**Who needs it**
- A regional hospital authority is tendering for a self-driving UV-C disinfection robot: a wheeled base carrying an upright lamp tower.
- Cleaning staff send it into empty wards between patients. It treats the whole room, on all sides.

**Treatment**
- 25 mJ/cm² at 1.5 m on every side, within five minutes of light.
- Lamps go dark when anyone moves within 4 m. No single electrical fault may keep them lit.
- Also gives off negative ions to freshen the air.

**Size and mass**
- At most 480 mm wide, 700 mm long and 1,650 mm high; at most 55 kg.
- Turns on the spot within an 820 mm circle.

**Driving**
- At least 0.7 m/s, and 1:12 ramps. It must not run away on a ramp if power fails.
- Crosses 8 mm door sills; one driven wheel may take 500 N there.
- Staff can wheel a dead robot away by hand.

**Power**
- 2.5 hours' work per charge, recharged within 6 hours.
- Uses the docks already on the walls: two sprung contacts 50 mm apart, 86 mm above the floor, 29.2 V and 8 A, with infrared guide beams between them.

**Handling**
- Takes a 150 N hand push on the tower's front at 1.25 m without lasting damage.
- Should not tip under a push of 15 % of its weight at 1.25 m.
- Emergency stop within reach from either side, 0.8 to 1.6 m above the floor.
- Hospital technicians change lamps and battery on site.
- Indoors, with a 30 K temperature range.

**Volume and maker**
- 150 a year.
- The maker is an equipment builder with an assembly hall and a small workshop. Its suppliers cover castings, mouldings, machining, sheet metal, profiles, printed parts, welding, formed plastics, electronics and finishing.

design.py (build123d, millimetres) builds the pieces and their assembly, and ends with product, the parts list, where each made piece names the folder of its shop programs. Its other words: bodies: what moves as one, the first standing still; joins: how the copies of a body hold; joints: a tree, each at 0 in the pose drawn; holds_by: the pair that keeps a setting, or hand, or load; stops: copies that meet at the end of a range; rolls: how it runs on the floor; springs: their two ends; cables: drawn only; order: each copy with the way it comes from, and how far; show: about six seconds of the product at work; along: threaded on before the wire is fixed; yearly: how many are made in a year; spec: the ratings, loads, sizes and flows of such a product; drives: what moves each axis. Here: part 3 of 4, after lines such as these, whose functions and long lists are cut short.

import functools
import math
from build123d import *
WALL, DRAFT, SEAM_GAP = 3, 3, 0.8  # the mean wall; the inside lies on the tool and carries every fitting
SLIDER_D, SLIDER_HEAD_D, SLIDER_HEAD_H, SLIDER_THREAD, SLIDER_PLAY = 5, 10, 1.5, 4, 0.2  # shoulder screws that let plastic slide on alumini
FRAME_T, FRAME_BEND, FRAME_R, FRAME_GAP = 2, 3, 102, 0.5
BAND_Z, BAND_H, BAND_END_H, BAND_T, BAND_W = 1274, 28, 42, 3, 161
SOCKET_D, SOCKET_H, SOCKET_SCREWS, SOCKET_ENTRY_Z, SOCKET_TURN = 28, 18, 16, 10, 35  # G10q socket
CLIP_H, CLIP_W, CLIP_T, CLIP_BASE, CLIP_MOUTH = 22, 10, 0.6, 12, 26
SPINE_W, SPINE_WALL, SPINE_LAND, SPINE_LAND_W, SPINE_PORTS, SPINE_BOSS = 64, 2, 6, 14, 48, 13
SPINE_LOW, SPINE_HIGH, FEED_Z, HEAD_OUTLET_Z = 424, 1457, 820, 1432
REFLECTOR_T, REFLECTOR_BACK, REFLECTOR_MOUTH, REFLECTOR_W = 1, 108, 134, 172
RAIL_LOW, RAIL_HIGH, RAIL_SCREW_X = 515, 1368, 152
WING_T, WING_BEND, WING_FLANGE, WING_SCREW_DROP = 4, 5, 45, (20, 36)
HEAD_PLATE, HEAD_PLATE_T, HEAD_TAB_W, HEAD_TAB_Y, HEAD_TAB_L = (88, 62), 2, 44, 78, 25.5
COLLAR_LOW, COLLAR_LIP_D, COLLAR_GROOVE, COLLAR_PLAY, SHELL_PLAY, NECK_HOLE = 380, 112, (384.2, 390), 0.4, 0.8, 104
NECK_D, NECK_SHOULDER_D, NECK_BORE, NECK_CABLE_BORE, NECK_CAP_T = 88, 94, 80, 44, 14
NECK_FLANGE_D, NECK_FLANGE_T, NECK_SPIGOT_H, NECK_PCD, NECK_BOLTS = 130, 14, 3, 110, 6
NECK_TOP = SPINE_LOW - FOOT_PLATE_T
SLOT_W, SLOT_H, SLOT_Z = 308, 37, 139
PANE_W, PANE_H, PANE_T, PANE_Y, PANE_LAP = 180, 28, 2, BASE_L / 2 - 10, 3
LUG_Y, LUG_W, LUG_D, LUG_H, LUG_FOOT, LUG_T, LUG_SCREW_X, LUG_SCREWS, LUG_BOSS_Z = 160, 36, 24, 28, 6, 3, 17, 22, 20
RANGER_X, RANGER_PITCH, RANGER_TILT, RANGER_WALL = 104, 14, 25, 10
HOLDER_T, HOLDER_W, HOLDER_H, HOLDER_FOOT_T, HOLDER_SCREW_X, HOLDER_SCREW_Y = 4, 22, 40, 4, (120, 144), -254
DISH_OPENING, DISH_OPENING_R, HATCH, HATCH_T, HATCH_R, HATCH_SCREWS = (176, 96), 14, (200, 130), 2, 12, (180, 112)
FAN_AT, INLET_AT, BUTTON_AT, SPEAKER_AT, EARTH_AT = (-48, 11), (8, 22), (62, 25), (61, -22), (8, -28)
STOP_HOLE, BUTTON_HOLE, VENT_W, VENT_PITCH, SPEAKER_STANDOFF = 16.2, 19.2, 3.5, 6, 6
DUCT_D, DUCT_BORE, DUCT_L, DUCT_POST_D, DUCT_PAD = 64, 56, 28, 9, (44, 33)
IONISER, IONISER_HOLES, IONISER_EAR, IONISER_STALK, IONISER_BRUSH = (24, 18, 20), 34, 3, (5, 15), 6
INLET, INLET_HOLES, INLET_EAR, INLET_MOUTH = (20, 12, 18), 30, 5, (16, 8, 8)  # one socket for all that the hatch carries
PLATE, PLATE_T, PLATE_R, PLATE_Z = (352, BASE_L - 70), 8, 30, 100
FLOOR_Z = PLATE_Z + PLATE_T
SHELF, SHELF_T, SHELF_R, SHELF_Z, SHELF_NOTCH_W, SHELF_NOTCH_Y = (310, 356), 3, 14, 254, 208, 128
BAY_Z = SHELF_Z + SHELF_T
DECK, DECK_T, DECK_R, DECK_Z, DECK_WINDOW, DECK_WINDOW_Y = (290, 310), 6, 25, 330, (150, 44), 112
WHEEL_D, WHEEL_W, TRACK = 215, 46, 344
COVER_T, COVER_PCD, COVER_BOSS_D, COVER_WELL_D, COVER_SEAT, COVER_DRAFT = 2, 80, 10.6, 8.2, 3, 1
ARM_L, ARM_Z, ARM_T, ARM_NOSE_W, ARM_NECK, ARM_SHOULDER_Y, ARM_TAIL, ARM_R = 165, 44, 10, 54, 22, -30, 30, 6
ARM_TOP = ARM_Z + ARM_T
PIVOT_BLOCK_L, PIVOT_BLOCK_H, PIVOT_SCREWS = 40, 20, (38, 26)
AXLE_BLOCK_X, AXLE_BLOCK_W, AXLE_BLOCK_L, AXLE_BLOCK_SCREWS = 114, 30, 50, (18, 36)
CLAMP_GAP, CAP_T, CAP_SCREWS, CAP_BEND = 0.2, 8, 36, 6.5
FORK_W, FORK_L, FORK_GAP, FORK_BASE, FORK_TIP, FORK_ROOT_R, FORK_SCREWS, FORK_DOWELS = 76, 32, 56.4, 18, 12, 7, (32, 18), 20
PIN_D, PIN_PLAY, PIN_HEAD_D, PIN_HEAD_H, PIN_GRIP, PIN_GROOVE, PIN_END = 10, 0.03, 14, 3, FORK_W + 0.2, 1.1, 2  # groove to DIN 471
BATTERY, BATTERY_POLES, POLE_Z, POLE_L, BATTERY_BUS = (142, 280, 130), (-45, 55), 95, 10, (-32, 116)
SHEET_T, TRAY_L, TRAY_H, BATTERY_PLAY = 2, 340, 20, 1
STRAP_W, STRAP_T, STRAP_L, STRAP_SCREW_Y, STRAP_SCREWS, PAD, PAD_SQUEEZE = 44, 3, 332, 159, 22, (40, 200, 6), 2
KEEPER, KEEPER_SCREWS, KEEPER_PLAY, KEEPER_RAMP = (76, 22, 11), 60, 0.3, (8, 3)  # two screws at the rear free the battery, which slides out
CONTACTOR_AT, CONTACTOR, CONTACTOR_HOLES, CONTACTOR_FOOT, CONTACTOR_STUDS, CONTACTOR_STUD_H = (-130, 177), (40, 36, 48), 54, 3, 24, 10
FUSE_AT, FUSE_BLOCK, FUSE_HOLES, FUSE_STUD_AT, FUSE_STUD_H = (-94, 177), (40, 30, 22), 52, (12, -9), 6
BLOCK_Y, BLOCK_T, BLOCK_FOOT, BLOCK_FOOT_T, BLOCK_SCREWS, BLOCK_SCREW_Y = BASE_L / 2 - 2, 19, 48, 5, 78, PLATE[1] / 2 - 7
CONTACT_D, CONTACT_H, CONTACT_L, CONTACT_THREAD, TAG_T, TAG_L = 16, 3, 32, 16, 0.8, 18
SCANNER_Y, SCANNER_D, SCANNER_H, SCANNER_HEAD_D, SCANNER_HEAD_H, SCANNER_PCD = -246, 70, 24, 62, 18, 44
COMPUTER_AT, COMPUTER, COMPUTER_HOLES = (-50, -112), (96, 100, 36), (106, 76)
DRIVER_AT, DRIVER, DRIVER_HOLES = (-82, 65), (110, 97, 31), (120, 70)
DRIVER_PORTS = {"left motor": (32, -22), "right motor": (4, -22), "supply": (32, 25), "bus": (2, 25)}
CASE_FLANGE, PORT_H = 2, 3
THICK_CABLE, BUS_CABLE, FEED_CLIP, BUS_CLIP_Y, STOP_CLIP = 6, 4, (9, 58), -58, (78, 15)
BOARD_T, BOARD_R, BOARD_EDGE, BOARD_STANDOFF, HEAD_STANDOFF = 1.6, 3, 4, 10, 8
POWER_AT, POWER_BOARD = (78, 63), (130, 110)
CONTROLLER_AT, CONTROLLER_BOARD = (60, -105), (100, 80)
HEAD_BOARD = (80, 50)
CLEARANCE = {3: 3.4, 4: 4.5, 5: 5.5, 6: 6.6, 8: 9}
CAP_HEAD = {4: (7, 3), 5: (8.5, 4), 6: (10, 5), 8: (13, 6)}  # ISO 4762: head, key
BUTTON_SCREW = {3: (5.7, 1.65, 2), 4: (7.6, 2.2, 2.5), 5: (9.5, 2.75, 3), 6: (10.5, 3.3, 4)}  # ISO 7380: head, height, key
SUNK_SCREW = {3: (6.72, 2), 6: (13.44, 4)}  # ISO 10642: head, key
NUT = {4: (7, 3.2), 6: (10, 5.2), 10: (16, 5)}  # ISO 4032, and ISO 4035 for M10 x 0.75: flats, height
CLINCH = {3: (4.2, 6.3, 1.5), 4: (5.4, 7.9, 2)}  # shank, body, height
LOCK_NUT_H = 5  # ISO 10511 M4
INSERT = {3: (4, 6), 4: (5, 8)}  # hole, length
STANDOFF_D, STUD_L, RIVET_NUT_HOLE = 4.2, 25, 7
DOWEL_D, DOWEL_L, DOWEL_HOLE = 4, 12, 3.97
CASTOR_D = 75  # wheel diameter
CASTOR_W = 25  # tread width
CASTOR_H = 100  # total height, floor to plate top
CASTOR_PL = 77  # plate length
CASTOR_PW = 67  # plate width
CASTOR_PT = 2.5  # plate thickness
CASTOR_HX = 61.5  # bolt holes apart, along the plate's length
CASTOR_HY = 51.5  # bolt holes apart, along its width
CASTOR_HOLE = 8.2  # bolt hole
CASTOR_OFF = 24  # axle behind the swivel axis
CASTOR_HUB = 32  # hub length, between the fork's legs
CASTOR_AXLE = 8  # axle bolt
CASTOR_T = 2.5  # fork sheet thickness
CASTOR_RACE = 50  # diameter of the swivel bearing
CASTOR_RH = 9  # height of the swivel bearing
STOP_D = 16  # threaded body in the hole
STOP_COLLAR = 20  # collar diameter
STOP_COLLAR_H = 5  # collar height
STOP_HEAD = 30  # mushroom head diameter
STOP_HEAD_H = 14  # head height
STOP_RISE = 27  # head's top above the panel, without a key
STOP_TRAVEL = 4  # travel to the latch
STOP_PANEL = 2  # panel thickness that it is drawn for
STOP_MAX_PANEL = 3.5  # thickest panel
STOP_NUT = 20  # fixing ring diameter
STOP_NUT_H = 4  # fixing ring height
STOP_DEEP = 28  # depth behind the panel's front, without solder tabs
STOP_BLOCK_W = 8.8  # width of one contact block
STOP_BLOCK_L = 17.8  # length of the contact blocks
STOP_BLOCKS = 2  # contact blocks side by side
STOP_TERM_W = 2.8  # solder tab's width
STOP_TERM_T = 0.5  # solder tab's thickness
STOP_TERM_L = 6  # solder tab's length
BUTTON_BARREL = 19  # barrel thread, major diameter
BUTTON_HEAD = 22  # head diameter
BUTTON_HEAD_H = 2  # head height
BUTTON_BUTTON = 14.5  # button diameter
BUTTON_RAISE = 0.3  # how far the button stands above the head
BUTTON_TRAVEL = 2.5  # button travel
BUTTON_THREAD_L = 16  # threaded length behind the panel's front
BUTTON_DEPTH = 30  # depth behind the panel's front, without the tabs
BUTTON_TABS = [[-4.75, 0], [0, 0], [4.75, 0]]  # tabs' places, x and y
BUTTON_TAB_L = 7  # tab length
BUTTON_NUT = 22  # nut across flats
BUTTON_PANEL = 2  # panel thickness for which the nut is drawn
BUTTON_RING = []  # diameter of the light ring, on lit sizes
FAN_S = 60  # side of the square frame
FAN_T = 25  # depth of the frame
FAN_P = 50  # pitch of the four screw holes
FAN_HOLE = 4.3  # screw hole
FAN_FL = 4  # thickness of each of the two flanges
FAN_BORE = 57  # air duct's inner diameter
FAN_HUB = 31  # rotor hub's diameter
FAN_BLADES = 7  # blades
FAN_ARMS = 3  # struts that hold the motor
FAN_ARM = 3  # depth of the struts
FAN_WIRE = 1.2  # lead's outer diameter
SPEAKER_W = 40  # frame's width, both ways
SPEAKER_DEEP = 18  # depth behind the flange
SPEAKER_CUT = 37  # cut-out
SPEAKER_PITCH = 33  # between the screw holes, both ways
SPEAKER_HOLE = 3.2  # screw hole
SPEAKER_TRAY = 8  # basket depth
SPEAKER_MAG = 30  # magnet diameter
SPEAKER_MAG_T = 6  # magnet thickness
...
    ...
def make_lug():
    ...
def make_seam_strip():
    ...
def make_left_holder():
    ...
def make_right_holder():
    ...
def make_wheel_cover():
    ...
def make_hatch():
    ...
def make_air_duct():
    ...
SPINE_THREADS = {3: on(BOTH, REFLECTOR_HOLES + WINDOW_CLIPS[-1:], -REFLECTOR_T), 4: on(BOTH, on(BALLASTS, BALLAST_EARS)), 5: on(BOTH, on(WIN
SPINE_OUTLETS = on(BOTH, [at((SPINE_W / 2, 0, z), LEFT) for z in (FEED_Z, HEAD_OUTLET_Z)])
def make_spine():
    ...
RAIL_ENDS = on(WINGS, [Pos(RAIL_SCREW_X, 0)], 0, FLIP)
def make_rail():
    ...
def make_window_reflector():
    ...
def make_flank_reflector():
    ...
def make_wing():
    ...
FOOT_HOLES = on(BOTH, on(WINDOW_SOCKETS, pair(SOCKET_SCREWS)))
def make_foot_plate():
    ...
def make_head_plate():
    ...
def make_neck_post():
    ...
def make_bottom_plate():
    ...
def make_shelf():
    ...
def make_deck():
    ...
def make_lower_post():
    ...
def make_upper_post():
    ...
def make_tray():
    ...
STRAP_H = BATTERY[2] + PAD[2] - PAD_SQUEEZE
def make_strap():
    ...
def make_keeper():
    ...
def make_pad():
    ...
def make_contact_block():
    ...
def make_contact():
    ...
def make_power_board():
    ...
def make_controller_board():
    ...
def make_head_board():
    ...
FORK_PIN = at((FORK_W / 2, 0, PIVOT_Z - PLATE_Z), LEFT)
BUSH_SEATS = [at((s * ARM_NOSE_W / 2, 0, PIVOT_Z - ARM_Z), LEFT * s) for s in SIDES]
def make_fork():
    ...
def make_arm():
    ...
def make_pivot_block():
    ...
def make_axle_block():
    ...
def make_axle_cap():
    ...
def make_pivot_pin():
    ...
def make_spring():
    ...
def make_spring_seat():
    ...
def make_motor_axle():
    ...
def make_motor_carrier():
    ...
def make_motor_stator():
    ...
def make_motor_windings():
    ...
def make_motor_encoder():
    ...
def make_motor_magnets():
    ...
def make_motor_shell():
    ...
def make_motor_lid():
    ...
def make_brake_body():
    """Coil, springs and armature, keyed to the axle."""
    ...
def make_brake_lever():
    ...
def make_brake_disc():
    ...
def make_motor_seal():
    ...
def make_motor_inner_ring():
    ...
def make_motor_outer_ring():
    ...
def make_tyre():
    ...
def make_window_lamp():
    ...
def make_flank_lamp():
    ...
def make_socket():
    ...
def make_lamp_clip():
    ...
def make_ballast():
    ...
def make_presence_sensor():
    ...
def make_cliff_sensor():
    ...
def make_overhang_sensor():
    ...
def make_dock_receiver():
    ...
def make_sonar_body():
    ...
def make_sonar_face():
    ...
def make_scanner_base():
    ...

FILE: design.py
def make_scanner_head():
    low = SCANNER_H + 0.2
    with BuildPart() as head:
        revolve(tube(SCANNER_HEAD_D, 0, low, low + SCANNER_HEAD_H))
        fillet(rims(head, SCANNER_HEAD_D, low + SCANNER_HEAD_H), 3)
        drill([Pos(0, 0, SCANNER_H)], 20.1, SCANNER_HEAD_H / 2 + 0.1)
        drill([at((s * 9, -SCANNER_HEAD_D / 2, SLOT_Z - FLOOR_Z), FRONT) for s in SIDES], 10, 6)
    return head.part


def make_battery():
    with BuildPart() as battery:
        Box(*BATTERY, align=ON)
        fillet(battery.edges(), 5)
        with Locations(*[at((x, BATTERY[1] / 2, POLE_Z), -FRONT) for x in BATTERY_POLES]):
            Box(16, 16, POLE_L, align=ON)
        with Locations(at((BATTERY_BUS[0], BATTERY[1] / 2, BATTERY_BUS[1]), -FRONT)):
            Box(12, 8, PORT_H, align=ON)
    return battery.part


def make_contactor():
    with BuildPart() as contactor:
        Box(*CONTACTOR, align=ON)
        fillet(contactor.edges().filter_by(Axis.Z), 5)
        with BuildSketch():
            SlotCenterToCenter(CONTACTOR_HOLES, 14)
            cut_circles(pair(CONTACTOR_HOLES), CLEARANCE[4])
        extrude(amount=CONTACTOR_FOOT)
        with Locations((0, 0, CONTACTOR[2])):
            Box(2, CONTACTOR[1], CONTACTOR_STUD_H, align=ON)
            with Locations(*pair(CONTACTOR_STUDS)):
                Cylinder(5, CONTACTOR_STUD_H, align=ON)
    return contactor.part


FUSE_STUDS = {name: Pos(k * FUSE_STUD_AT[0], FUSE_STUD_AT[1], FUSE_BLOCK[2]) for k, name in enumerate(("battery", "charger", "coil"), -1)}


def make_fuse_block():
    with BuildPart() as block:
        Box(*FUSE_BLOCK, align=ON)
        fillet(block.edges().filter_by(Axis.Z), 3)
        with BuildSketch():
            SlotCenterToCenter(FUSE_HOLES, 10)
            cut_circles(pair(FUSE_HOLES), CLEARANCE[4])
        extrude(amount=CONTACTOR_FOOT)
        with Locations(*FUSE_STUDS.values()):
            Cylinder(3.5, FUSE_STUD_H, align=ON)
        with Locations(*[FUSE_STUDS[name] * Pos(0, FUSE_BLOCK[1] / 2) for name in ("coil", "charger")]):  # mini blade fuses
            Box(3.8, 11, 8, align=ON)
    return block.part


def finned_case(size, holes):
    with BuildPart() as case:
        Box(*size, align=ON)
        with Locations((0, 0, size[2])):
            with GridLocations(8, 0, int(size[0] / 8) - 1, 1):
                Box(4, size[1] / 3, 12, mode=Mode.SUBTRACT)
        with BuildSketch():
            RectangleRounded(holes[0] + 10, size[1], 4)
            cut_circles(grid(*holes), CLEARANCE[4])
        extrude(amount=CASE_FLANGE)
    return case.part


COMPUTER_PORTS = {name: at((x, s * COMPUTER[1] / 2, COMPUTER[2] / 2), (0, s, 0)) for name, x, s in (("scanner", -10, -1), ("supply", 5, 1), ("serial", 30, 1))}


def make_computer():
    with BuildPart() as computer:
        add(finned_case(COMPUTER, COMPUTER_HOLES))
        with Locations(*COMPUTER_PORTS.values()):
            Box(14, 8, PORT_H, align=ON)
    return computer.part


def make_servo_driver():
    with BuildPart() as driver:
        add(finned_case(DRIVER, DRIVER_HOLES))
        with Locations(*[(x, y, DRIVER[2]) for x, y in DRIVER_PORTS.values()]):
            Box(22, 10, PORT_H, align=ON)
    return driver.part


def make_ioniser():
    with BuildPart() as ioniser:
        Box(*IONISER, align=ON)
        with BuildSketch():
            SlotCenterToCenter(IONISER_HOLES, 9)
            cut_circles(pair(IONISER_HOLES), CLEARANCE[3])
        extrude(amount=IONISER_EAR)
        Cylinder(IONISER_STALK[0] / 2, IONISER_STALK[1], align=UNDER)
        with Locations((0, 0, -IONISER_STALK[1])):  # carbon brush
            Cone(2, 0.8, IONISER_BRUSH, align=UNDER)
    return ioniser.part


def make_hatch_socket():
    with BuildPart() as socket:
        Box(*INLET, align=ON)
        with BuildSketch():
            SlotCenterToCenter(INLET_HOLES, 9)
            cut_circles(pair(INLET_HOLES), 3)
        extrude(amount=INLET_EAR)
        with Locations((0, 0, INLET[2])):
            Box(*INLET_MOUTH, align=UNDER, mode=Mode.SUBTRACT)
        with Locations((0, INLET[1] / 2, INLET[2] - 3)):  # the nose that the plug's latch grips
            Box(4, 3, 2)
    return socket.part

def make_ring_terminal(size):
    with BuildPart() as terminal:
        with BuildSketch():
            Circle(size / 2 + 2.5)
            Rectangle(5, TAG_L, align=(Align.CENTER, Align.MIN))
            Circle(size / 2 + 0.2, mode=Mode.SUBTRACT)
        extrude(amount=TAG_T)
        with Locations(at((0, TAG_L, 2.5), FRONT)):
            Cylinder(2.5, 7, align=ON)
    return terminal.part


# ---------------------------------------------------------------- standard parts

def hex_socket(z, key, depth):
    extrude(Pos(0, 0, z) * Face(Wire.make_polygon([heading(60 * k) * key / math.sqrt(3) for k in range(6)])), amount=depth, dir=DOWN, mode=Mode.SUBTRACT)


@functools.cache
def make_cap_screw(size, length):
    head, key = CAP_HEAD[size]
    with BuildPart() as screw:
        revolve(turned([(0, -length), (0.38 * size, -length), (size / 2, 0.12 * size - length), (size / 2, 0), (head / 2, 0), (head / 2, 0.9 * size), (0.45 * head, size), (0, size)]))
        hex_socket(size, key, 0.55 * size)
    return screw.part


@functools.cache
def make_button_screw(size, length):
    head, height, key = BUTTON_SCREW[size]
    with BuildPart() as screw:
        with BuildSketch(Plane.XZ):
            with BuildLine():
                Polyline((0.65 * key, height), (0, height), (0, -length), (0.4 * size, -length), (size / 2, 0.1 * size - length), (size / 2, 0), (head / 2, 0), (head / 2, 0.2 * height))
                RadiusArc((head / 2, 0.2 * height), (0.65 * key, height), -0.6 * head)
            make_face()
        revolve()
        hex_socket(height, key, 0.65 * height)
    return screw.part


@functools.cache
def make_sunk_screw(size, length):
    head, key = SUNK_SCREW[size]
    with BuildPart() as screw:
        revolve(turned([(0, -length), (0.4 * size, -length), (size / 2, 0.1 * size - length), (size / 2, (size - head) / 2), (head / 2, 0), (0, 0)]))
        hex_socket(0, key, 0.43 * size)
    return screw.part


def make_sliding_screw(grip):
    """The shoulder seats on z = 0, and keeps the head just off a wall of that thickness."""
    under, top = grip + SLIDER_PLAY, grip + SLIDER_PLAY + SLIDER_HEAD_H
    with BuildPart() as screw:
        revolve(turned([(0, -SLIDER_THREAD), (1.2, -SLIDER_THREAD), (1.5, 0.3 - SLIDER_THREAD), (1.5, 0), (SLIDER_D / 2, 0), (SLIDER_D / 2, under),
                        (SLIDER_HEAD_D / 2, under), (SLIDER_HEAD_D / 2, top), (0, top)]))
        chamfer(rims(screw, SLIDER_HEAD_D, top), 0.5)
        hex_socket(top, 2.5, 2)
    return screw.part


def make_nut(size):
    flats, height = NUT[size]
    with BuildPart() as nut:
        with BuildSketch():
            RegularPolygon(flats / 2, 6, major_radius=False)
        extrude(amount=height)
        revolve(turned([(size / 2, 0), (flats / 2, 0), (0.6 * flats, 0.07 * flats), (0.6 * flats, height - 0.07 * flats), (flats / 2, height), (size / 2, height)]), mode=Mode.INTERSECT)
    return nut.part


def make_lock_nut():
    flats, height = NUT[4]
    with BuildPart() as nut:
        add(make_nut(4))
        revolve(tube(flats - 0.4, 4, height, LOCK_NUT_H))
        fillet(rims(nut, flats - 0.4, LOCK_NUT_H), 0.5)
    return nut.part


@functools.cache
def make_clinch_nut(size):
    shank, body, height = CLINCH[size]
    with BuildPart() as nut:
        revolve(tube(body, size, 0, height))
        revolve(tube(shank, size, -0.9, 0))
    return nut.part


def sleeve(outside, inside, low, high):
    with BuildPart() as part:
        revolve(tube(outside, inside, low, high))
    return part.part


def make_standoff(length):
    return sleeve(STANDOFF_D, 3, 0, length)


def make_insert(size):
    return sleeve(INSERT[size][0], size, -INSERT[size][1], 0)


def make_dowel():
    return sleeve(DOWEL_D, 0, 0, DOWEL_L)


def make_stud():
    return sleeve(6, 0, -STUD_L, 0)


def make_buffer(d, tip, height, _size, _length, plate):
    with BuildPart() as buffer:
        revolve(turned([(0, 0), (d / 2, 0), (tip / 2, -height), (0, -height)]))
        fillet(rims(buffer, tip), 0.06 * d)
        Cylinder(d / 2 - 1, plate, align=UNDER, mode=Mode.SUBTRACT)
    return buffer.part


def make_buffer_stud(d, _tip, _height, size, length, plate):
    with BuildPart() as stud:
        revolve(tube(size, 0, 0, length))
        chamfer(rims(stud, size, length), 0.1 * size)
        Cylinder(d / 2 - 1, plate, align=UNDER)
    return stud.part


def make_castor_plate():
    with BuildPart() as plate:
        with Locations((0, 0, -CASTOR_PT / 2)):
            Box(CASTOR_PL, CASTOR_PW, CASTOR_PT)
        fillet(plate.edges().filter_by(Axis.Z), 2.5 * CASTOR_PT)
        with GridLocations(CASTOR_HX, CASTOR_HY, 2, 2):
            Hole(CASTOR_HOLE / 2)
        with Locations((0, 0, -CASTOR_PT)):  # upper ball race
            Cone(0.36 * CASTOR_RACE, 0.46 * CASTOR_RACE, 0.45 * CASTOR_RH, rotation=(180, 0, 0), align=(Align.CENTER, Align.CENTER, Align.MIN))
        floor = CASTOR_PT + CASTOR_RH + CASTOR_T
        with Locations((0, 0, -floor / 2 - 0.2 - CASTOR_PT / 2)):  # king pin, riveted under the fork
            Cylinder(CASTOR_AXLE / 2 + 1, floor + 0.4 - CASTOR_PT)
        with Locations((0, 0, -floor - 0.2)):
            Cone(0.8 * CASTOR_AXLE + 1, 0.6 * CASTOR_AXLE, 0.3 * CASTOR_AXLE, rotation=(180, 0, 0), align=(Align.CENTER, Align.CENTER, Align.MIN))
        Cylinder(0.8 * CASTOR_AXLE, CASTOR_PT, mode=Mode.SUBTRACT)  # the pin's head lies sunk in the plate
    return plate.part


def make_castor_fork():
    top, axle = -CASTOR_PT - CASTOR_RH, CASTOR_D / 2 - CASTOR_H
    with BuildPart() as fork:
        with BuildSketch(Plane.YZ):  # bent sheet: a crown and two legs
            with Locations((0, top - CASTOR_H)):
                RectangleRounded(CASTOR_HUB + 2 * CASTOR_T, 2 * CASTOR_H, 2.5 * CASTOR_T)
                RectangleRounded(CASTOR_HUB, 2 * CASTOR_H - 2 * CASTOR_T, 1.5 * CASTOR_T, mode=Mode.SUBTRACT)
        extrude(amount=2 * CASTOR_D, both=True)
        with BuildSketch(Plane.XZ):  # outline from the side
            with Locations((-CASTOR_OFF, axle)):
                Circle(1.3 * CASTOR_AXLE)
            with Locations((0, top - CASTOR_RH / 2)):
                Rectangle(CASTOR_RACE, CASTOR_RH)
            make_hull()
        extrude(amount=CASTOR_D, both=True, mode=Mode.INTERSECT)
        with Locations((0, 0, top)):  # lower ball race
            Cone(CASTOR_RACE / 2, 0.46 * CASTOR_RACE, 0.5 * CASTOR_RH, align=(Align.CENTER, Align.CENTER, Align.MIN))
        with Locations((0, 0, top)):
            Cylinder(CASTOR_AXLE / 2 + 1.1, 3 * CASTOR_RH, mode=Mode.SUBTRACT)
        with Locations(Location((-CASTOR_OFF, 0, axle), (90, 0, 0))):
            Cylinder(CASTOR_AXLE / 2, CASTOR_HUB + 2 * CASTOR_T + 1.6 * CASTOR_AXLE)
        for side in (-1, 1):  # bolt head and nut
            with BuildSketch(Plane((-CASTOR_OFF, side * (CASTOR_HUB / 2 + CASTOR_T), axle), (1, 0, 0), (0, side, 0))):
                RegularPolygon(0.8 * CASTOR_AXLE, 6, major_radius=False)
            extrude(amount=0.65 * CASTOR_AXLE)
    return fork.part


def make_castor_wheel():
    with BuildPart() as wheel:
        with Locations(Location((-CASTOR_OFF, 0, CASTOR_D / 2 - CASTOR_H), (90, 0, 0))):
            Cylinder(CASTOR_D / 2, CASTOR_W)
        fillet(wheel.edges().filter_by(GeomType.CIRCLE), 0.16 * CASTOR_W)
        for side in (-1, 1):
            with Locations(Location((-CASTOR_OFF, side * CASTOR_W / 2, CASTOR_D / 2 - CASTOR_H), (90, 0, 0))):
                Cylinder(0.38 * CASTOR_D, 0.06 * CASTOR_W, mode=Mode.SUBTRACT)  # the rim lies in from the tread
                Cylinder(0.33 * CASTOR_D, 0.6 * CASTOR_W, mode=Mode.SUBTRACT)
        with Locations(Location((-CASTOR_OFF, 0, CASTOR_D / 2 - CASTOR_H), (90, 0, 0))):
            Cylinder(0.9 * CASTOR_AXLE + 2, CASTOR_HUB - 0.4)
            Cylinder(CASTOR_AXLE / 2 + 0.1, 2 * CASTOR_HUB, mode=Mode.SUBTRACT)
    return wheel.part


def make_stop_body():
    with BuildPart() as body:
        Cylinder(STOP_COLLAR / 2, STOP_COLLAR_H, align=(Align.CENTER, Align.CENTER, Align.MIN))
        fillet(body.edges().group_by(Axis.Z)[-1], 1.2)
        Cylinder(STOP_D / 2, STOP_MAX_PANEL + STOP_NUT_H + 2, rotation=(180, 0, 0), align=(Align.CENTER, Align.CENTER, Align.MIN))
        with Locations((0, 0, STOP_COLLAR_H)):
            Cylinder(0.41 * STOP_D + 0.15, 2 * STOP_TRAVEL + 2, mode=Mode.SUBTRACT)  # the head's stem slides here
    return body.part


def make_stop_head():
    with BuildPart() as head:
        with Locations((0, 0, STOP_RISE - STOP_HEAD_H / 2)):
            Cylinder(STOP_HEAD / 2, STOP_HEAD_H)
        fillet(head.edges().group_by(Axis.Z)[-1], 0.5 * STOP_HEAD_H)
        fillet(head.edges().group_by(Axis.Z)[0], 1.5)
        with Locations((0, 0, STOP_COLLAR_H - 0.8)):
            Cylinder(0.41 * STOP_D, STOP_RISE - STOP_COLLAR_H - 2, align=(Align.CENTER, Align.CENTER, Align.MIN))
        with BuildSketch(Plane.XY.offset(STOP_RISE)):  # arrows that show the way to turn
            for a in (0, 120, 240):
                SlotArc(CenterArc((0, 0), 0.19 * STOP_HEAD, a, 60), 0.035 * STOP_HEAD)
                with Locations(Location((0.19 * STOP_HEAD * math.cos(math.radians(a)), 0.19 * STOP_HEAD * math.sin(math.radians(a)), 0), (0, 0, a + 30))):
                    RegularPolygon(0.07 * STOP_HEAD, 3)
        extrude(amount=-0.7, mode=Mode.SUBTRACT)
    return head.part


def make_stop_nut():
    with BuildPart() as nut:
        with Locations((0, 0, -STOP_PANEL - STOP_NUT_H / 2)):
            Cylinder(STOP_NUT / 2, STOP_NUT_H)
            with PolarLocations(STOP_NUT / 2, 12):
                Cylinder(0.05 * STOP_NUT, STOP_NUT_H, mode=Mode.SUBTRACT)
            Cylinder(STOP_D / 2, STOP_NUT_H, mode=Mode.SUBTRACT)
    return nut.part


STOP_TABS = grid(STOP_BLOCK_W, STOP_BLOCK_L - 1.6 * STOP_TERM_W)


def make_stop_contacts():
    top = -STOP_MAX_PANEL - STOP_NUT_H - 2
    with BuildPart() as contacts:
        with Locations((0, 0, top - 3)):
            Box(STOP_COLLAR, STOP_COLLAR, 6)  # coupling on the body's end
        fillet(contacts.edges().filter_by(Axis.Z), 2)
        with Locations((0, 0, (top - 6 - STOP_DEEP) / 2)):
            with GridLocations(STOP_BLOCK_W, 0, STOP_BLOCKS, 1):
                Box(STOP_BLOCK_W - 0.3, STOP_BLOCK_L, STOP_DEEP + top - 6)
        with Locations(*on(STOP_TABS, HERE, -STOP_DEEP)):
            Box(STOP_TERM_W, STOP_TERM_T, STOP_TERM_L, align=UNDER)
    return contacts.part


def make_button_body():
    with BuildPart() as body:
        with Locations((0, 0, BUTTON_HEAD_H / 2)):
            Cylinder(BUTTON_HEAD / 2, BUTTON_HEAD_H)
        chamfer(body.edges().sort_by(Axis.Z)[-1], 0.8)
        with Locations((0, 0, -BUTTON_THREAD_L / 2)):
            Cylinder(BUTTON_BARREL / 2, BUTTON_THREAD_L)
        with Locations((0, 0, -BUTTON_DEPTH / 2)):
            Cylinder(BUTTON_BARREL / 2 - 1, BUTTON_DEPTH)  # plastic switch block
        with Locations(*[(x, y, -BUTTON_DEPTH - BUTTON_TAB_L / 2) for x, y in BUTTON_TABS]):
            Box(0.5, 2.2 if BUTTON_BARREL < 14 else 2.8, BUTTON_TAB_L)
        with Locations(*[Location((x, y, -BUTTON_DEPTH - BUTTON_TAB_L + 2), (0, 90, 0)) for x, y in BUTTON_TABS]):
            Cylinder(0.6, 1, mode=Mode.SUBTRACT)
        for ring in BUTTON_RING:  # light ring round the button
            with Locations((0, 0, BUTTON_HEAD_H)):
                Cylinder(ring / 2, 0.5, mode=Mode.SUBTRACT)
        with Locations((0, 0, BUTTON_HEAD_H - 2.6 - BUTTON_TRAVEL)):
            Cylinder(BUTTON_BUTTON / 2 + 0.1, 9, align=(Align.CENTER, Align.CENTER, Align.MIN), mode=Mode.SUBTRACT)
    return body.part


def make_button_button():
    with BuildPart() as button:
        with Locations((0, 0, BUTTON_HEAD_H - 2.5)):
            Cylinder(BUTTON_BUTTON / 2, 2.5 + BUTTON_RAISE, align=(Align.CENTER, Align.CENTER, Align.MIN))
        fillet(button.edges().sort_by(Axis.Z)[-1], 0.25)
    return button.part


def make_button_nut():
    with BuildPart() as nut:
        with BuildSketch(Plane.XY.offset(-BUTTON_PANEL)):
            RegularPolygon(BUTTON_NUT / 2, 6, major_radius=False)
            Circle(BUTTON_BARREL / 2 + 0.04, mode=Mode.SUBTRACT)
        extrude(amount=-3)
    return nut.part


def make_fan_frame():
    with BuildPart() as frame:
        with BuildSketch(Plane.XY, Plane.XY.offset(FAN_T - FAN_FL)):
            RectangleRounded(FAN_S, FAN_S, (FAN_S - FAN_P) * 0.42)
        extrude(amount=FAN_FL)
        with Locations((0, 0, FAN_T / 2)):
            Cylinder(FAN_S / 2 - 0.2, FAN_T)
            Cylinder(FAN_BORE / 2, FAN_T, mode=Mode.SUBTRACT)
        with Locations((0, 0, FAN_ARM / 2)):
            Cylinder(FAN_HUB / 2, FAN_ARM)  # motor's base, with the circuit board inside
        reach = (FAN_BORE + 1 - FAN_HUB) / 2 + 1
        for k in range(FAN_ARMS):
            with Locations(Location((0, 0, 0), (0, 0, 360 / FAN_ARMS * k - 90)) * Location((FAN_HUB / 2 - 1 + reach / 2, 0, FAN_ARM / 2))):
                Box(reach, 2 * FAN_WIRE + 1.4, FAN_ARM)
        with Locations(*[(x, y, FAN_T / 2) for x in (-FAN_P / 2, FAN_P / 2) for y in (-FAN_P / 2, FAN_P / 2)]):
            Cylinder(FAN_HOLE / 2, FAN_T, mode=Mode.SUBTRACT)
        with Locations((0, -FAN_HUB / 2 + 1 - FAN_S / 2, FAN_WIRE / 2)):
            Box(2 * FAN_WIRE + 0.1, FAN_S, FAN_WIRE + 0.1, mode=Mode.SUBTRACT)  # the leads' channel, out through the flange
    return frame.part


def make_fan_rotor():
    low, high = FAN_ARM + 0.4, FAN_T - 0.5
    tall, tip = high - low - 0.8, FAN_BORE / 2 - 0.012 * FAN_S - 0.1
    with BuildPart() as blade:
        for r, lean in ((FAN_HUB / 2 - 0.6, 48), (tip + 2, 28)):
            c, s = math.cos(math.radians(lean)), math.sin(math.radians(lean))
            half = tall / s / 2 * 0.94
            with BuildSketch(Plane((r, 0, (low + high) / 2), (0, c, s), (1, 0, 0))):
                with BuildLine():
                    ThreePointArc((-half, 0), (0, half * 0.14 + 0.5 + FAN_S / 150), (half, 0))
                    ThreePointArc((half, 0), (0, half * 0.14), (-half, 0))
                make_face()
        loft()
        with Locations((0, 0, (low + high) / 2)):
            Cylinder(tip, high - low, mode=Mode.INTERSECT)
    with BuildPart() as rotor:
        with Locations((0, 0, (low + high) / 2)):
            Cylinder(FAN_HUB / 2, high - low)
        fillet(rotor.edges().group_by(Axis.Z)[-1], FAN_HUB * 0.04)
        for k in range(FAN_BLADES):
            add(blade.part.rotate(Axis.Z, 360 / FAN_BLADES * k))
    return rotor.part


def make_speaker_frame():
    a, b = SPEAKER_CUT / 2 - 1.5, min(SPEAKER_MAG / 2 + 3, SPEAKER_CUT / 2 - 2)
    with BuildPart() as frame:
        with BuildSketch(Plane.XZ):  # 0.8 mm sheet, pressed to a bowl
            with BuildLine():
                Polyline((0, -SPEAKER_TRAY), (b, -SPEAKER_TRAY), (a + 0.9, 0), (a + 0.9, 0.8), (a, 0.8), (b - 0.9, -SPEAKER_TRAY + 0.8), (0, -SPEAKER_TRAY + 0.8), close=True)
            make_face()
        revolve(axis=Axis.Z)
        with PolarLocations((a + b) / 2, 4):
            with Locations((0, 0, -SPEAKER_TRAY * 0.48)):
                Box(12, SPEAKER_CUT * 0.42, SPEAKER_TRAY * 0.5, mode=Mode.SUBTRACT)  # windows behind the cone
        with BuildSketch():
            with BuildSketch(mode=Mode.PRIVATE) as rounds:
                Circle(SPEAKER_W / 2)
                with GridLocations(SPEAKER_PITCH, SPEAKER_PITCH, 2, 2):
                    Circle(SPEAKER_HOLE)
            make_hull(rounds.sketch.edges())
            Circle(a, mode=Mode.SUBTRACT)
            with GridLocations(SPEAKER_PITCH, SPEAKER_PITCH, 2, 2):
                Circle(SPEAKER_HOLE / 2, mode=Mode.SUBTRACT)
        extrude(amount=0.8)
        with Locations((0, 0, -SPEAKER_TRAY), (0, 0, -SPEAKER_TRAY - SPEAKER_PLATE - SPEAKER_MAG_T)):
            Cylinder(SPEAKER_MAG / 2 - 1, SPEAKER_PLATE, align=(Align.CENTER, Align.CENTER, Align.MAX))
        with Locations((0, 0, -SPEAKER_TRAY)):
            Cylinder(SPEAKER_MAG_ID / 2 - 2, SPEAKER_DEEP - SPEAKER_TRAY, align=(Align.CENTER, Align.CENTER, Align.MAX))  # the pole
    return frame.part


def make_speaker_magnet():
    with BuildPart() as magnet:
        with Locations((0, 0, -SPEAKER_TRAY - SPEAKER_PLATE)):
            Cylinder(SPEAKER_MAG / 2, SPEAKER_MAG_T, align=(Align.CENTER, Align.CENTER, Align.MAX))
            Cylinder(SPEAKER_MAG_ID / 2, SPEAKER_MAG_T, align=(Align.CENTER, Align.CENTER, Align.MAX), mode=Mode.SUBTRACT)
        chamfer(magnet.edges().filter_by(GeomType.CIRCLE), 0.5)
    return magnet.part


def make_speaker_cone():
    a, c, low, roll = SPEAKER_CUT / 2 - 1.5, SPEAKER_MAG_ID / 2 - 1.4, -SPEAKER_TRAY + 2.5, 0.08 * SPEAKER_W
    with BuildPart() as cone:
        with BuildSketch(Plane.XZ):  # edge, half-round roll, cone and dust cap: one curve drawn twice, 0.4 mm apart
            with BuildLine():
                for z in (0.8, 1.2):
                    Line((a + 1.5, z), (a - 0.5, z))
                    ThreePointArc((a - 0.5, z), (a - 0.5 - roll / 2, z + 0.35 * roll), (a - 0.5 - roll, z))
                    Line((a - 0.5 - roll, z), (c, low + z))
                    ThreePointArc((c, low + z), (c / 2, low + z + 0.26 * c), (0, low + z + 0.35 * c))
                Line((a + 1.5, 0.8), (a + 1.5, 1.2))
                Line((0, low + 0.35 * c + 0.8), (0, low + 0.35 * c + 1.2))
            make_face()
        revolve(axis=Axis.Z)
        with BuildSketch(Plane.XY.offset(0.8)):  # the card ring that holds the edge down
            Circle(SPEAKER_W / 2 - 0.5)
            Circle(a + 0.5, mode=Mode.SUBTRACT)
            with GridLocations(SPEAKER_PITCH, SPEAKER_PITCH, 2, 2):
                Circle(SPEAKER_HOLE, mode=Mode.SUBTRACT)
        extrude(amount=1.2)
    return cone.part


def make_speaker_terminals():
    inner = SPEAKER_MAG / 2 - 0.9
    long = min(SPEAKER_CUT / 2 - 0.8, SPEAKER_MAG / 2 + 8) - inner  # so that the tags pass the cut-out
    with BuildPart() as terminals:
        with Locations((0, -inner, -SPEAKER_TRAY)):
            Box(10, 2.8, 1, align=(Align.CENTER, Align.MAX, Align.MAX))  # fibre board under the bowl's floor
        with Locations((-3, -inner, -SPEAKER_TRAY - 1), (3, -inner, -SPEAKER_TRAY - 1)):
            Box(2.4, long, 0.5, align=(Align.CENTER, Align.MAX, Align.MAX))
    return terminals.part


def make_bush_bush():
    with BuildPart() as bush:
        with Locations((0, 0, BUSH_T - BUSH_L)):
            Cylinder(BUSH_OD / 2, BUSH_L, align=(Align.CENTER, Align.CENTER, Align.MIN))
        chamfer(bush.edges().filter_by(GeomType.CIRCLE).sort_by(Axis.Z)[0], BUSH_CH, BUSH_CH * math.tan(math.radians(30)), reference=bush.faces().filter_by(GeomType.CYLINDER)[0])
        Cylinder(BUSH_FLANGE / 2, BUSH_T, align=(Align.CENTER, Align.CENTER, Align.MIN))
        Cylinder(BUSH_BORE / 2, 3 * BUSH_L, mode=Mode.SUBTRACT)
        rims = bush.edges().filter_by(GeomType.CIRCLE)
        chamfer(rims.group_by(Axis.Z)[-1].sort_by(SortBy.RADIUS)[0], 0.3 * BUSH_T)
        fillet(rims.group_by(Axis.Z)[-1].sort_by(SortBy.RADIUS)[-1], 0.2 * BUSH_T)
    return bush.part


def make_circlip_ring():
    inner = CIRCLIP_GROOVE / 2  # it sits on the groove's floor
    across = CIRCLIP_GAP / 2 + CIRCLIP_WIDE / 2  # from the middle to a plier hole
    with BuildPart() as ring:
        with BuildSketch() as flat:
            with Locations((0, 0.2 * CIRCLIP_B)):
                Circle(inner + 0.8 * CIRCLIP_B)  # off centre: the ring thins towards its lugs
            with Locations((-across, -0.6 * inner), (across, -0.6 * inner)):
                Rectangle(CIRCLIP_WIDE, inner + CIRCLIP_LUG, align=(Align.CENTER, Align.MAX))
            Circle(inner + CIRCLIP_LUG, mode=Mode.INTERSECT)
            Circle(inner, mode=Mode.SUBTRACT)
            Rectangle(CIRCLIP_GAP, inner + 2 * CIRCLIP_LUG, align=(Align.CENTER, Align.MAX), mode=Mode.SUBTRACT)
            fillet(flat.vertices(), 0.15 * CIRCLIP_B)
            down = math.sqrt((inner + CIRCLIP_LUG - CIRCLIP_HOLE) ** 2 - across**2)
            with Locations((-across, -down), (across, -down)):
                Circle(CIRCLIP_HOLE / 2, mode=Mode.SUBTRACT)  # for the pliers
        extrude(amount=CIRCLIP_T)
    return ring.part


def make_rivet_nut_nut():
    with BuildPart() as nut:
        Cylinder(RIVET_NUT_HEAD / 2, RIVET_NUT_HT, align=(Align.CENTER, Align.CENTER, Align.MIN))
        Cylinder(RIVET_NUT_BODY / 2, RIVET_NUT_L - RIVET_NUT_HT, align=(Align.CENTER, Align.CENTER, Align.MAX))
        chamfer(nut.faces().sort_by(Axis.Z)[0].edges(), 0.4)
        with Locations((0, 0, (RIVET_NUT_HT - RIVET_NUT_L) / 2 - 0.3)):
            with PolarLocations(RIVET_NUT_BODY / 2, 24):  # straight knurl
                Box(0.3, 0.06 * RIVET_NUT_BODY, RIVET_NUT_L - RIVET_NUT_HT - 0.6, mode=Mode.SUBTRACT)
        Cylinder(RIVET_NUT_D / 2, 3 * RIVET_NUT_L, mode=Mode.SUBTRACT)
        with Locations((0, 0, RIVET_NUT_HT - RIVET_NUT_L + RIVET_NUT_TL)):  # the neck that folds
            Cylinder(RIVET_NUT_NECK / 2, RIVET_NUT_L, align=(Align.CENTER, Align.CENTER, Align.MIN), mode=Mode.SUBTRACT)
    return nut.part


def make_grommet(hole, panel):
    shank, bore, flange, length = hole / 2 - 0.05, hole / 2 - GROMMET_WALL, hole / 2 + GROMMET_FLANGE, panel + GROMMET_NOSE
    with BuildPart() as bushing:
        revolve(turned([(bore, GROMMET_WALL), (flange, GROMMET_WALL), (flange, 0), (shank, 0), (shank, -panel - 0.1),
                        (hole / 2 + GROMMET_BARB, -panel - 0.1), (shank - GROMMET_BARB, -length), (bore, -length)]))
        fillet(rims(bushing, 2 * bore, GROMMET_WALL), 1)
        with PolarLocations(0, 2, angular_range=180):
            Box(2 * flange, GROMMET_SLIT, length, align=UNDER, mode=Mode.SUBTRACT)
    return bushing.part


def make_p_clip(d):
    loop, bend = (d + P_CLIP_T) / 2, P_CLIP_BEND + P_CLIP_T / 2
    centre, upper, screw = loop + P_CLIP_T / 2, 1.5 * P_CLIP_T + P_CLIP_GAP, d / 2 + P_CLIP_REACH
    fall = math.degrees(math.asin((centre - upper - bend) / (loop + bend)))
    root, end = (loop + bend) * math.cos(math.radians(fall)), screw + P_CLIP_END
    with BuildPart() as band:
        with BuildLine(Plane.XZ) as path:
            Line((end, P_CLIP_T / 2), (0, P_CLIP_T / 2))
            CenterArc((0, centre), loop, -90, -270 - fall)
            CenterArc((root, upper + bend), bend, 180 - fall, 90 + fall)
            Line((root, upper), (end, upper))
        with BuildSketch(Plane((end, 0, P_CLIP_T / 2), (0, 1, 0), (-1, 0, 0))):
            Rectangle(P_CLIP_W, P_CLIP_T)
        sweep(path=path.line)
        drill([Pos(screw, 0)], P_CLIP_HOLE)
        fillet(band.edges().filter_by(Axis.Z).group_by(Axis.X)[-1], 0.4 * P_CLIP_W)
    return band.part


# ---------------------------------------------------------------- where the copies go

SOCKETS = on(BOTH, WINDOW_SOCKETS, SPINE_LOW) + on(BOTH, FLANK_SOCKETS, RAIL_LOW)
CLIPS = on(BOTH, WINDOW_CLIPS) + on(BOTH, FLANK_CLIPS)
PIN = FORK * FORK_PIN
DOWELS = on([FORK], FORK_PINS) + on([PIVOT_BLOCK], PIVOT_PINS) + on(AXLE_BLOCKS, AXLE_BLOCK_PINS)
TERMINALS = [contact * Pos(0, 0, -BLOCK_T - NUT[6][1]) * Rot(0, 0, s * 90) * BEHIND for s, contact in zip(SIDES, CONTACTS)]
BARREL_NUTS = on(BOTH, WINDOW_PIRS, -HEAD_PLATE_T, FLIP) + on(BOTH, CLIFFS, -RANGER_WALL, FLIP) + on(BOTH, OVERHANGS, -RANGER_WALL, FLIP) + on([DOCK_EYE], HERE, -BLOCK_T, FLIP)
POD_INSERTS = on(PODS, pair(SOCKET_SCREWS), 0, FLIP)
DUCT_INSERTS = on([IONISER_PLACE], pair(IONISER_HOLES))
HATCH_HOLES = on([HATCH_PLACE], grid(*HATCH_SCREWS))
FAN_HOLES = on([HATCH_PLACE * Pos(FAN_AT)], grid(FAN_P, FAN_P))
SPEAKER_HOLES = on([HATCH_PLACE * Pos(SPEAKER_AT)], grid(SPEAKER_PITCH, SPEAKER_PITCH))
CAP_SCREW, BUTTON_HEAD_SCREW, SUNK_HEAD_SCREW = ("ISO4762", make_cap_screw), ("ISO7380", make_button_screw), ("ISO10642", make_sunk_screw)
SCREWS = {  # kind, size, length, places; those of castors, suspension, posts and neck go in with medium thread locker
    "Castor screw": (CAP_SCREW, 8, 10, on(CASTOR_PLATES, grid(CASTOR_HX, CASTOR_HY), -CASTOR_PT, FLIP)),
    "Fork screw": (CAP_SCREW, 6, 25, on([FORK], grid(*FORK_SCREWS), -FORK_BASE, FLIP)),
    "Arm screw": (CAP_SCREW, 5, 25, on([PIVOT_BLOCK], grid(*PIVOT_SCREWS), ARM_T) + on(AXLE_BLOCKS, grid(*AXLE_BLOCK_SCREWS), -ARM_T, FLIP)),
    "Axle screw": (CAP_SCREW, 5, 25, on(CAPS, CAP_HOLES, CAP_T)),  # they start with the springs slack, and draw the arm up
    "Seat screw": (SUNK_HEAD_SCREW, 6, 16, on(STRUTS, FLOOR)),
    "Strap screw": (CAP_SCREW, 5, 12, on(FLOOR, STRAP_HOLES, SHEET_T + STRAP_T)),
    "Keeper screw": (CAP_SCREW, 5, 20, on([KEEPER_PLACE], pair(KEEPER_SCREWS), KEEPER[2])),
    "Scanner screw": (BUTTON_HEAD_SCREW, 3, 14, on([SCANNER], SCANNER_HOLES, -PLATE_T, FLIP)),
    "Holder screw": (CAP_SCREW, 4, 12, on(BOTH, HOLDER_HOLES, HOLDER_FOOT_T)),
    "Contactor screw": (CAP_SCREW, 4, 10, on([CONTACTOR_PLACE], pair(CONTACTOR_HOLES), CONTACTOR_FOOT)),
    "Fuse block screw": (CAP_SCREW, 4, 10, on([FUSE_PLACE], pair(FUSE_HOLES), CONTACTOR_FOOT)),
    "Cable clip screw": (BUTTON_HEAD_SCREW, 4, 8, on(DECK_THREADS + MOTOR_CLIP_HOLES, HERE, 2 * P_CLIP_T + P_CLIP_GAP)),
    "Block screw": (CAP_SCREW, 4, 12, on(HERE, BLOCK_HOLES, PLATE_Z - BLOCK_FOOT_T, FLIP)),
    "Post screw": (CAP_SCREW, 6, 20, on(HERE, POSTS, PLATE_Z, FLIP)),
    "Case screw": (BUTTON_HEAD_SCREW, 4, 8, on(HERE, CASE_HOLES, BAY_Z + CASE_FLANGE)),
    "Board screw": (BUTTON_HEAD_SCREW, 3, 6, on(HERE, BAY_HOLES, BOARD_Z + BOARD_T)),
    "Deck screw": (CAP_SCREW, 6, 16, on(HERE, POSTS, DECK_Z + DECK_T)),
    "Neck screw": (CAP_SCREW, 8, 20, on(HERE, circle_of(NECK_BOLTS, NECK_PCD), DECK_Z, FLIP)),
    "Spine screw": (CAP_SCREW, 6, 35, on(HERE, PORTS, NECK_TOP - NECK_CAP_T, FLIP)),
    "Foot socket screw": (BUTTON_HEAD_SCREW, 3, 10, on(HERE, FOOT_HOLES, NECK_TOP, FLIP)),

    "Wing socket screw": (BUTTON_HEAD_SCREW, 3, 8, on(on(BOTH, FLANK_SOCKETS), pair(SOCKET_SCREWS), RAIL_LOW - WING_T, FLIP)),
    "Wing screw": (BUTTON_HEAD_SCREW, 5, 10, on(SPINE_THREADS[5], HERE, WING_T)),
    "Ballast screw": (BUTTON_HEAD_SCREW, 4, 8, on(SPINE_THREADS[4], HERE, CASE_FLANGE)),
    "Rail screw": (BUTTON_HEAD_SCREW, 5, 12, on(BOTH, RAIL_ENDS, WING_T)),
    "Flank screw": (BUTTON_HEAD_SCREW, 3, 6, on(BOTH, FLANK_HOLES, REFLECTOR_T)),
    "Reflector screw": (BUTTON_HEAD_SCREW, 3, 8, on(BOTH, REFLECTOR_HOLES)),
    "Clip screw": (BUTTON_HEAD_SCREW, 3, 5, on(CLIPS, HERE, CLIP_T)),
    "Head screw": (BUTTON_HEAD_SCREW, 6, 12, on(HERE, PORTS, SPINE_HIGH + HEAD_PLATE_T)),
    "Head board screw": (BUTTON_HEAD_SCREW, 3, 6, on(HERE, board_holes(HEAD_BOARD), HEAD_BOARD_Z + BOARD_T)),
    "Pod screw": (BUTTON_HEAD_SCREW, 3, 10, on(POD_INSERTS, HERE, WING_T)),
    "Shell screw": (SUNK_HEAD_SCREW, 3, 8, on(BOTH, SHELL_HOLES)),
    "Band screw": (BUTTON_HEAD_SCREW, 3, 8, on(BOTH, BAND_HOLES, BAND_T)),
    "Lug screw": (CAP_SCREW, 4, 12, on(LUGS, LUG_HOLES, LUG_FOOT)),
    "Base screw": (BUTTON_HEAD_SCREW, 4, 10, on(BOTH, BASE_HOLES)),
    "Hatch screw": (BUTTON_HEAD_SCREW, 5, 20, on(HATCH_HOLES, HERE, HATCH_T)),
    "Fan screw": (BUTTON_HEAD_SCREW, 4, 40, on(FAN_HOLES, HERE, HATCH_T)),
    "Speaker screw": (BUTTON_HEAD_SCREW, 3, 5, on([SPEAKER], grid(SPEAKER_PITCH, SPEAKER_PITCH), 0, FLIP)),
    "Ioniser screw": (BUTTON_HEAD_SCREW, 3, 8, on(DUCT_INSERTS, HERE, IONISER_EAR)),
    "Earth screw": (BUTTON_HEAD_SCREW, 4, 10, [HATCH_PLACE * Pos(*EARTH_AT, HATCH_T)]),
    "Hatch socket screw": (BUTTON_HEAD_SCREW, 3, 8, on([HATCH_PLACE * Pos(INLET_AT)], pair(INLET_HOLES), HATCH_T)),
    "Cover screw": (CAP_SCREW, 4, 10, on(WHEELS, circle_of(3, COVER_PCD), WHEEL_W / 2 + COVER_SEAT)),  # bought with a dry nylon patch, which spares the ABS
}
SLIDING_SCREWS, FRAME_SCREWS = on(BOTH, SLIDING_HOLES, -LINING), on(BOTH, FRAME_HOLES, -FRAME_T)
FRAME_NUTS = on(BOTH, FRAME_HOLES + BAND_HOLES, -FRAME_T - REFLECTOR_T, FLIP)
CLIP_NUTS = on(BOTH, WINDOW_CLIPS[:-1], -REFLECTOR_T, FLIP) + on(BOTH, FLANK_CLIPS, -REFLECTOR_T, FLIP)


def screws(name):
    (_, make), size, length, places = SCREWS[name]
    return [place * make(size, length) for place in places]


def copies(places, piece):
    return [place * piece for place in places]


if __name__ == "__main__":
    assembly = Compound(children=[
        Pos(0, 0, PLATE_Z) * make_bottom_plate(),  # Bottom plate-1
        *copies(CASTOR_PLATES, make_castor_plate()),  # Castor plate
        *copies(CASTORS, make_castor_fork()),  # Castor fork
        *copies(CASTORS, make_castor_wheel()),  # Castor wheel
        *copies(on(DOWELS, HERE, -DOWEL_L / 2), make_dowel()),  # Dowel
        FORK * make_fork(),  # Fork-1
        Pos(0, 0, ARM_Z) * make_arm(),  # Arm-1
        PIVOT_BLOCK * make_pivot_block(),  # Pivot block-1
        *copies(on([PIVOT_BLOCK], BUSH_SEATS), make_bush_bush()),  # Bush
        PIN * make_pivot_pin(),  # Pivot pin-1
        PIN * Pos(0, 0, -PIN_GRIP - CIRCLIP_T) * make_circlip_ring(),  # Circlip-1
        *copies(AXLE_BLOCKS, make_axle_block()),  # Axle block
        *copies(CAPS, make_axle_cap()),  # Axle cap
        *copies(on(STRUTS, HERE, ARM_TOP), make_spring()),  # Spring
        *copies(on(STRUTS, HERE, PLATE_Z), make_spring_seat()),  # Spring seat
        *copies(DROOP_STOPS, make_buffer(*BUFFER)),  # Buffer
        *copies(DROOP_STOPS, make_buffer_stud(*BUFFER)),  # Buffer stud
        *copies(BUMP_STOPS, make_buffer(*BUMP_STOP)),  # Bump stop
        *copies(BUMP_STOPS, make_buffer_stud(*BUMP_STOP)),  # Bump stop stud
        *copies(WHEELS, make_motor_axle()),  # Motor axle
        *copies(WHEELS, make_motor_carrier()),  # Stator carrier
        *copies(WHEELS, make_motor_stator()),  # Motor stator
        *copies(WHEELS, make_motor_windings()),  # Motor windings
        *copies(WHEELS, make_motor_encoder()),  # Motor encoder
        *copies(on(WHEELS, [Location(), FLIP]), make_motor_inner_ring()),  # Bearing inner ring
        *copies(on(WHEELS, [Location(), FLIP]), make_motor_outer_ring()),  # Bearing outer ring
        *copies(WHEELS, make_motor_magnets()),  # Motor rotor
        *copies(WHEELS, make_motor_shell()),  # Motor shell
        *copies(WHEELS, make_motor_lid()),  # Motor lid
        *copies(WHEELS, make_motor_seal()),  # Motor seal
        *copies(WHEELS, make_brake_body()),  # Brake body
        *copies(RELEASES, make_brake_lever()),  # Brake lever
        *copies(WHEELS, make_brake_disc()),  # Brake disc
        *copies(WHEELS, make_tyre()),  # Tyre
        *copies(on(WHEELS, HERE, WHEEL_W / 2), make_wheel_cover()),  # Wheel cover
        Pos(0, 0, FLOOR_Z) * make_tray(),  # Battery tray-1
        Pos(0, 0, FLOOR_Z + SHEET_T) * make_battery(),  # Battery-1
        Pos(0, 0, FLOOR_Z + SHEET_T + STRAP_H - PAD[2]) * make_pad(),  # Battery pad-1
        Pos(0, 0, FLOOR_Z + SHEET_T) * make_strap(),  # Battery strap-1
        KEEPER_PLACE * make_keeper(),  # Strap keeper-1
        SCANNER * make_scanner_base(),  # Scanner base-1
        SCANNER * make_scanner_head(),  # Scanner head-1
        *copies(BOTH, make_left_holder()),  # Left sensor holder
        *copies(BOTH, make_right_holder()),  # Right sensor holder
        *copies(on(BOTH, CLIFFS), make_cliff_sensor()),  # Cliff sensor
        *copies(on(BOTH, OVERHANGS), make_overhang_sensor()),  # Overhang sensor
        DOCK_EYE * make_dock_receiver(),  # Dock receiver-1
        CONTACTOR_PLACE * make_contactor(),  # Contactor-1
        FUSE_PLACE * make_fuse_block(),  # Fuse block-1
        Pos(0, BLOCK_Y, PLATE_Z) * make_contact_block(),  # Contact block-1
        *copies(CONTACTS, make_contact()),  # Charging contact
        *copies(TERMINALS, make_ring_terminal(6)),  # Ring terminal
        *copies(on(TERMINALS, HERE, -NUT[6][1]) + on(TERMINALS, HERE, TAG_T), make_nut(6)),  # Contact nut
        *copies(on(FLOOR, POSTS), make_lower_post()),  # Lower post
        *copies(on(HERE, POSTS, SHELF_Z + (SHELF_T + STUD_L) / 2), make_stud()),  # Stud
        *copies(on(HERE, POSTS, BAY_Z), make_upper_post()),  # Upper post
        Pos(0, 0, SHELF_Z) * make_shelf(),  # Shelf-1
        *copies(on(HERE, GROMMETS, BAY_Z), make_grommet(GROMMET_HOLE, SHELF_T)),  # Grommet
        *copies(SHELF_NUTS, make_clinch_nut(4)),  # Shelf nut
        *copies(on(HERE, BAY_HOLES, SHELF_Z), make_standoff(BOARD_STANDOFF)),  # Board standoff
        Pos(*COMPUTER_AT, BAY_Z) * make_computer(),  # Computer-1
        Pos(*DRIVER_AT, BAY_Z) * make_servo_driver(),  # Servo driver-1
        Pos(*POWER_AT, BOARD_Z) * make_power_board(),  # Power board-1
        Pos(*CONTROLLER_AT, BOARD_Z) * make_controller_board(),  # Controller board-1
        Pos(0, 0, DECK_Z) * make_deck(),  # Deck-1
        *copies(FEED_CLIPS + MOTOR_CLIPS, make_p_clip(THICK_CABLE)),  # Cable clip
        *copies(BUS_CLIPS, make_p_clip(BUS_CABLE)),  # Bus clip
        Pos(0, 0, DECK_Z + DECK_T) * make_neck_post(),  # Neck post-1
        Pos(0, 0, COLLAR_LOW) * make_collar(),  # Collar-1
        Pos(0, 0, NECK_TOP) * make_foot_plate(),  # Foot plate-1
        Pos(0, 0, 0) * make_spine(),  # Spine-1
        *copies(SPINE_OUTLETS, make_grommet(GROMMET_HOLE, SPINE_LAND)),  # Spine grommet
        *copies(on(BOTH, WINGS), make_wing()),  # Wing plate
        *copies(on(BOTH, BALLASTS), make_ballast()),  # Ballast
        *copies(BOTH, make_rail()),  # Seam rail
        *copies(BOTH, make_flank_reflector()),  # Flank reflector
        *copies(BOTH, make_window_reflector()),  # Window reflector
        *copies(FRAME_NUTS, make_clinch_nut(3)),  # Frame nut
        *copies(CLIP_NUTS, make_clinch_nut(3)),  # Clip nut
        *copies(SOCKETS, make_socket()),  # Lamp socket
        *copies(CLIPS, make_lamp_clip()),  # Lamp clip
        *copies(on(SOCKETS[:6], HERE, SOCKET_H), make_window_lamp()),  # Window lamp
        *copies(on(SOCKETS[6:], HERE, SOCKET_H), make_flank_lamp()),  # Flank lamp
        Pos(0, 0, SPINE_HIGH) * make_head_plate(),  # Head plate-1
        *copies(on(HERE, board_holes(HEAD_BOARD), SPINE_HIGH), make_standoff(HEAD_STANDOFF)),  # Head standoff
        Pos(0, 0, HEAD_BOARD_Z) * make_head_board(),  # Head board-1
        *copies(on(BOTH, WINDOW_PIRS) + on(BOTH, SIDE_PIRS), make_presence_sensor()),  # Presence sensor
        *copies(BARREL_NUTS, make_nut(10)),  # Sensor nut
        *copies(PODS, make_stop_pod()),  # Stop pod
        *copies(POD_INSERTS, make_insert(3)),  # Pod insert
        *copies(STOPS, make_stop_body()),  # Stop button body
        *copies(STOPS, make_stop_head()),  # Stop button head
        *copies(STOPS, make_stop_nut()),  # Stop button nut
        *copies(STOPS, make_stop_contacts()),  # Stop button contacts
        BOTH[0] * make_tower_shell(),  # Tower shell-1
        BOTH[1] * make_rear_tower_shell(),  # Rear tower shell-1
        Pos(0, 0, 0) * make_crown_strip(),  # Crown strip-1
        *copies(SLIDING_SCREWS, make_sliding_screw(WALL)),  # Sliding screw
        *copies(BOTH, make_window_frame()),  # Window frame
        *copies(FRAME_SCREWS, make_sliding_screw(FRAME_T)),  # Frame screw
        *copies(on(BOTH, HERE, BAND_Z), make_band()),  # Band
        BOTH[0] * make_front_shell(),  # Front shell-1
        BOTH[1] * make_rear_shell(),  # Rear shell-1
        *copies(LUGS, make_lug()),  # Shell lug
        *copies(BOTH, make_seam_strip()),  # Seam strip
        *copies(BASE_BOSSES, make_insert(4)),  # Insert
        *copies(BOTH, make_bezel()),  # Bezel
        *copies(on(BOTH, [at((0, -PANE_Y, SLOT_Z), FRONT)], -PANE_T), make_pane()),  # Scanner pane
        *copies(on(BOTH, SONARS), make_sonar_body()),  # Sonar body
        *copies(on(BOTH, SONARS), make_sonar_face()),  # Sonar face
        *copies(on(HATCH_HOLES, HERE, -RIVET_NUT_HT), make_rivet_nut_nut()),  # Rivet nut
        HATCH_PLACE * make_hatch(),  # Hatch-1
        DUCT * make_air_duct(),  # Air duct-1
        *copies(DUCT_INSERTS, make_insert(3)),  # Duct insert
        FAN * make_fan_frame(),  # Fan frame-1
        FAN * make_fan_rotor(),  # Fan rotor-1
        *copies(on(FAN_HOLES, HERE, -DUCT_L - FAN_FL, FLIP), make_lock_nut()),  # Fan nut
        BUTTON * make_button_body(),  # Power switch body-1
        BUTTON * make_button_button(),  # Power switch button-1
        BUTTON * make_button_nut(),  # Power switch nut-1
        *copies(on(SPEAKER_HOLES, HERE, HATCH_T, FLIP), make_standoff(SPEAKER_STANDOFF)),  # Speaker standoff
        SPEAKER * make_speaker_frame(),  # Speaker frame-1
        SPEAKER * make_speaker_magnet(),  # Speaker magnet-1
        SPEAKER * make_speaker_cone(),  # Speaker cone-1
        SPEAKER * make_speaker_terminals(),  # Speaker terminals-1
        IONISER_PLACE * make_ioniser(),  # Ioniser-1
        INLET_PLACE * make_hatch_socket(),  # Hatch socket-1
        EARTH_STUD * make_ring_terminal(4),  # Earth terminal-1
        EARTH_STUD * Pos(0, 0, TAG_T) * make_lock_nut(),  # Earth nut-1
        *screws("Castor screw"),  # Castor screw
        *screws("Fork screw"),  # Fork screw
        *screws("Axle screw"),  # Axle screw
        *screws("Seat screw"),  # Seat screw
        *screws("Arm screw"),  # Arm screw
        *screws("Strap screw"),  # Strap screw
        *screws("Scanner screw"),  # Scanner screw
        *screws("Keeper screw"),  # Keeper screw
        *screws("Holder screw"),  # Holder screw
        *screws("Contactor screw"),  # Contactor screw
        *screws("Fuse block screw"),  # Fuse block screw
        *screws("Cable clip screw"),  # Cable clip screw
        *screws("Block screw"),  # Block screw
        *screws("Post screw"),  # Post screw
        *screws("Case screw"),  # Case screw
        *screws("Board screw"),  # Board screw
        *screws("Deck screw"),  # Deck screw
        *screws("Neck screw"),  # Neck screw
        *screws("Spine screw"),  # Spine screw
        *screws("Foot socket screw"),  # Foot socket screw
        *screws("Wing socket screw"),  # Wing socket screw
        *screws("Wing screw"),  # Wing screw
        *screws("Ballast screw"),  # Ballast screw
        *screws("Rail screw"),  # Rail screw
        *screws("Flank screw"),  # Flank screw
        *screws("Reflector screw"),  # Reflector screw
        *screws("Clip screw"),  # Clip screw
        *screws("Head screw"),  # Head screw
        *screws("Head board screw"),  # Head board screw
        *screws("Pod screw"),  # Pod screw
        *screws("Shell screw"),  # Shell screw
        *screws("Band screw"),  # Band screw
        *screws("Lug screw"),  # Lug screw
        *screws("Base screw"),  # Base screw
        *screws("Hatch screw"),  # Hatch screw
        *screws("Fan screw"),  # Fan screw
        *screws("Speaker screw"),  # Speaker screw
        *screws("Ioniser screw"),  # Ioniser screw
        *screws("Earth screw"),  # Earth screw
        *screws("Hatch socket screw"),  # Hatch socket screw
        *screws("Cover screw"),  # Cover screw
    ])


# ---------------------------------------------------------------- harness

def spot(place, x=0, y=0, z=0):
    return (place * Pos(x, y, z)).position


def plain(vector):
    return [round(v, 3) + 0.0 for v in vector]
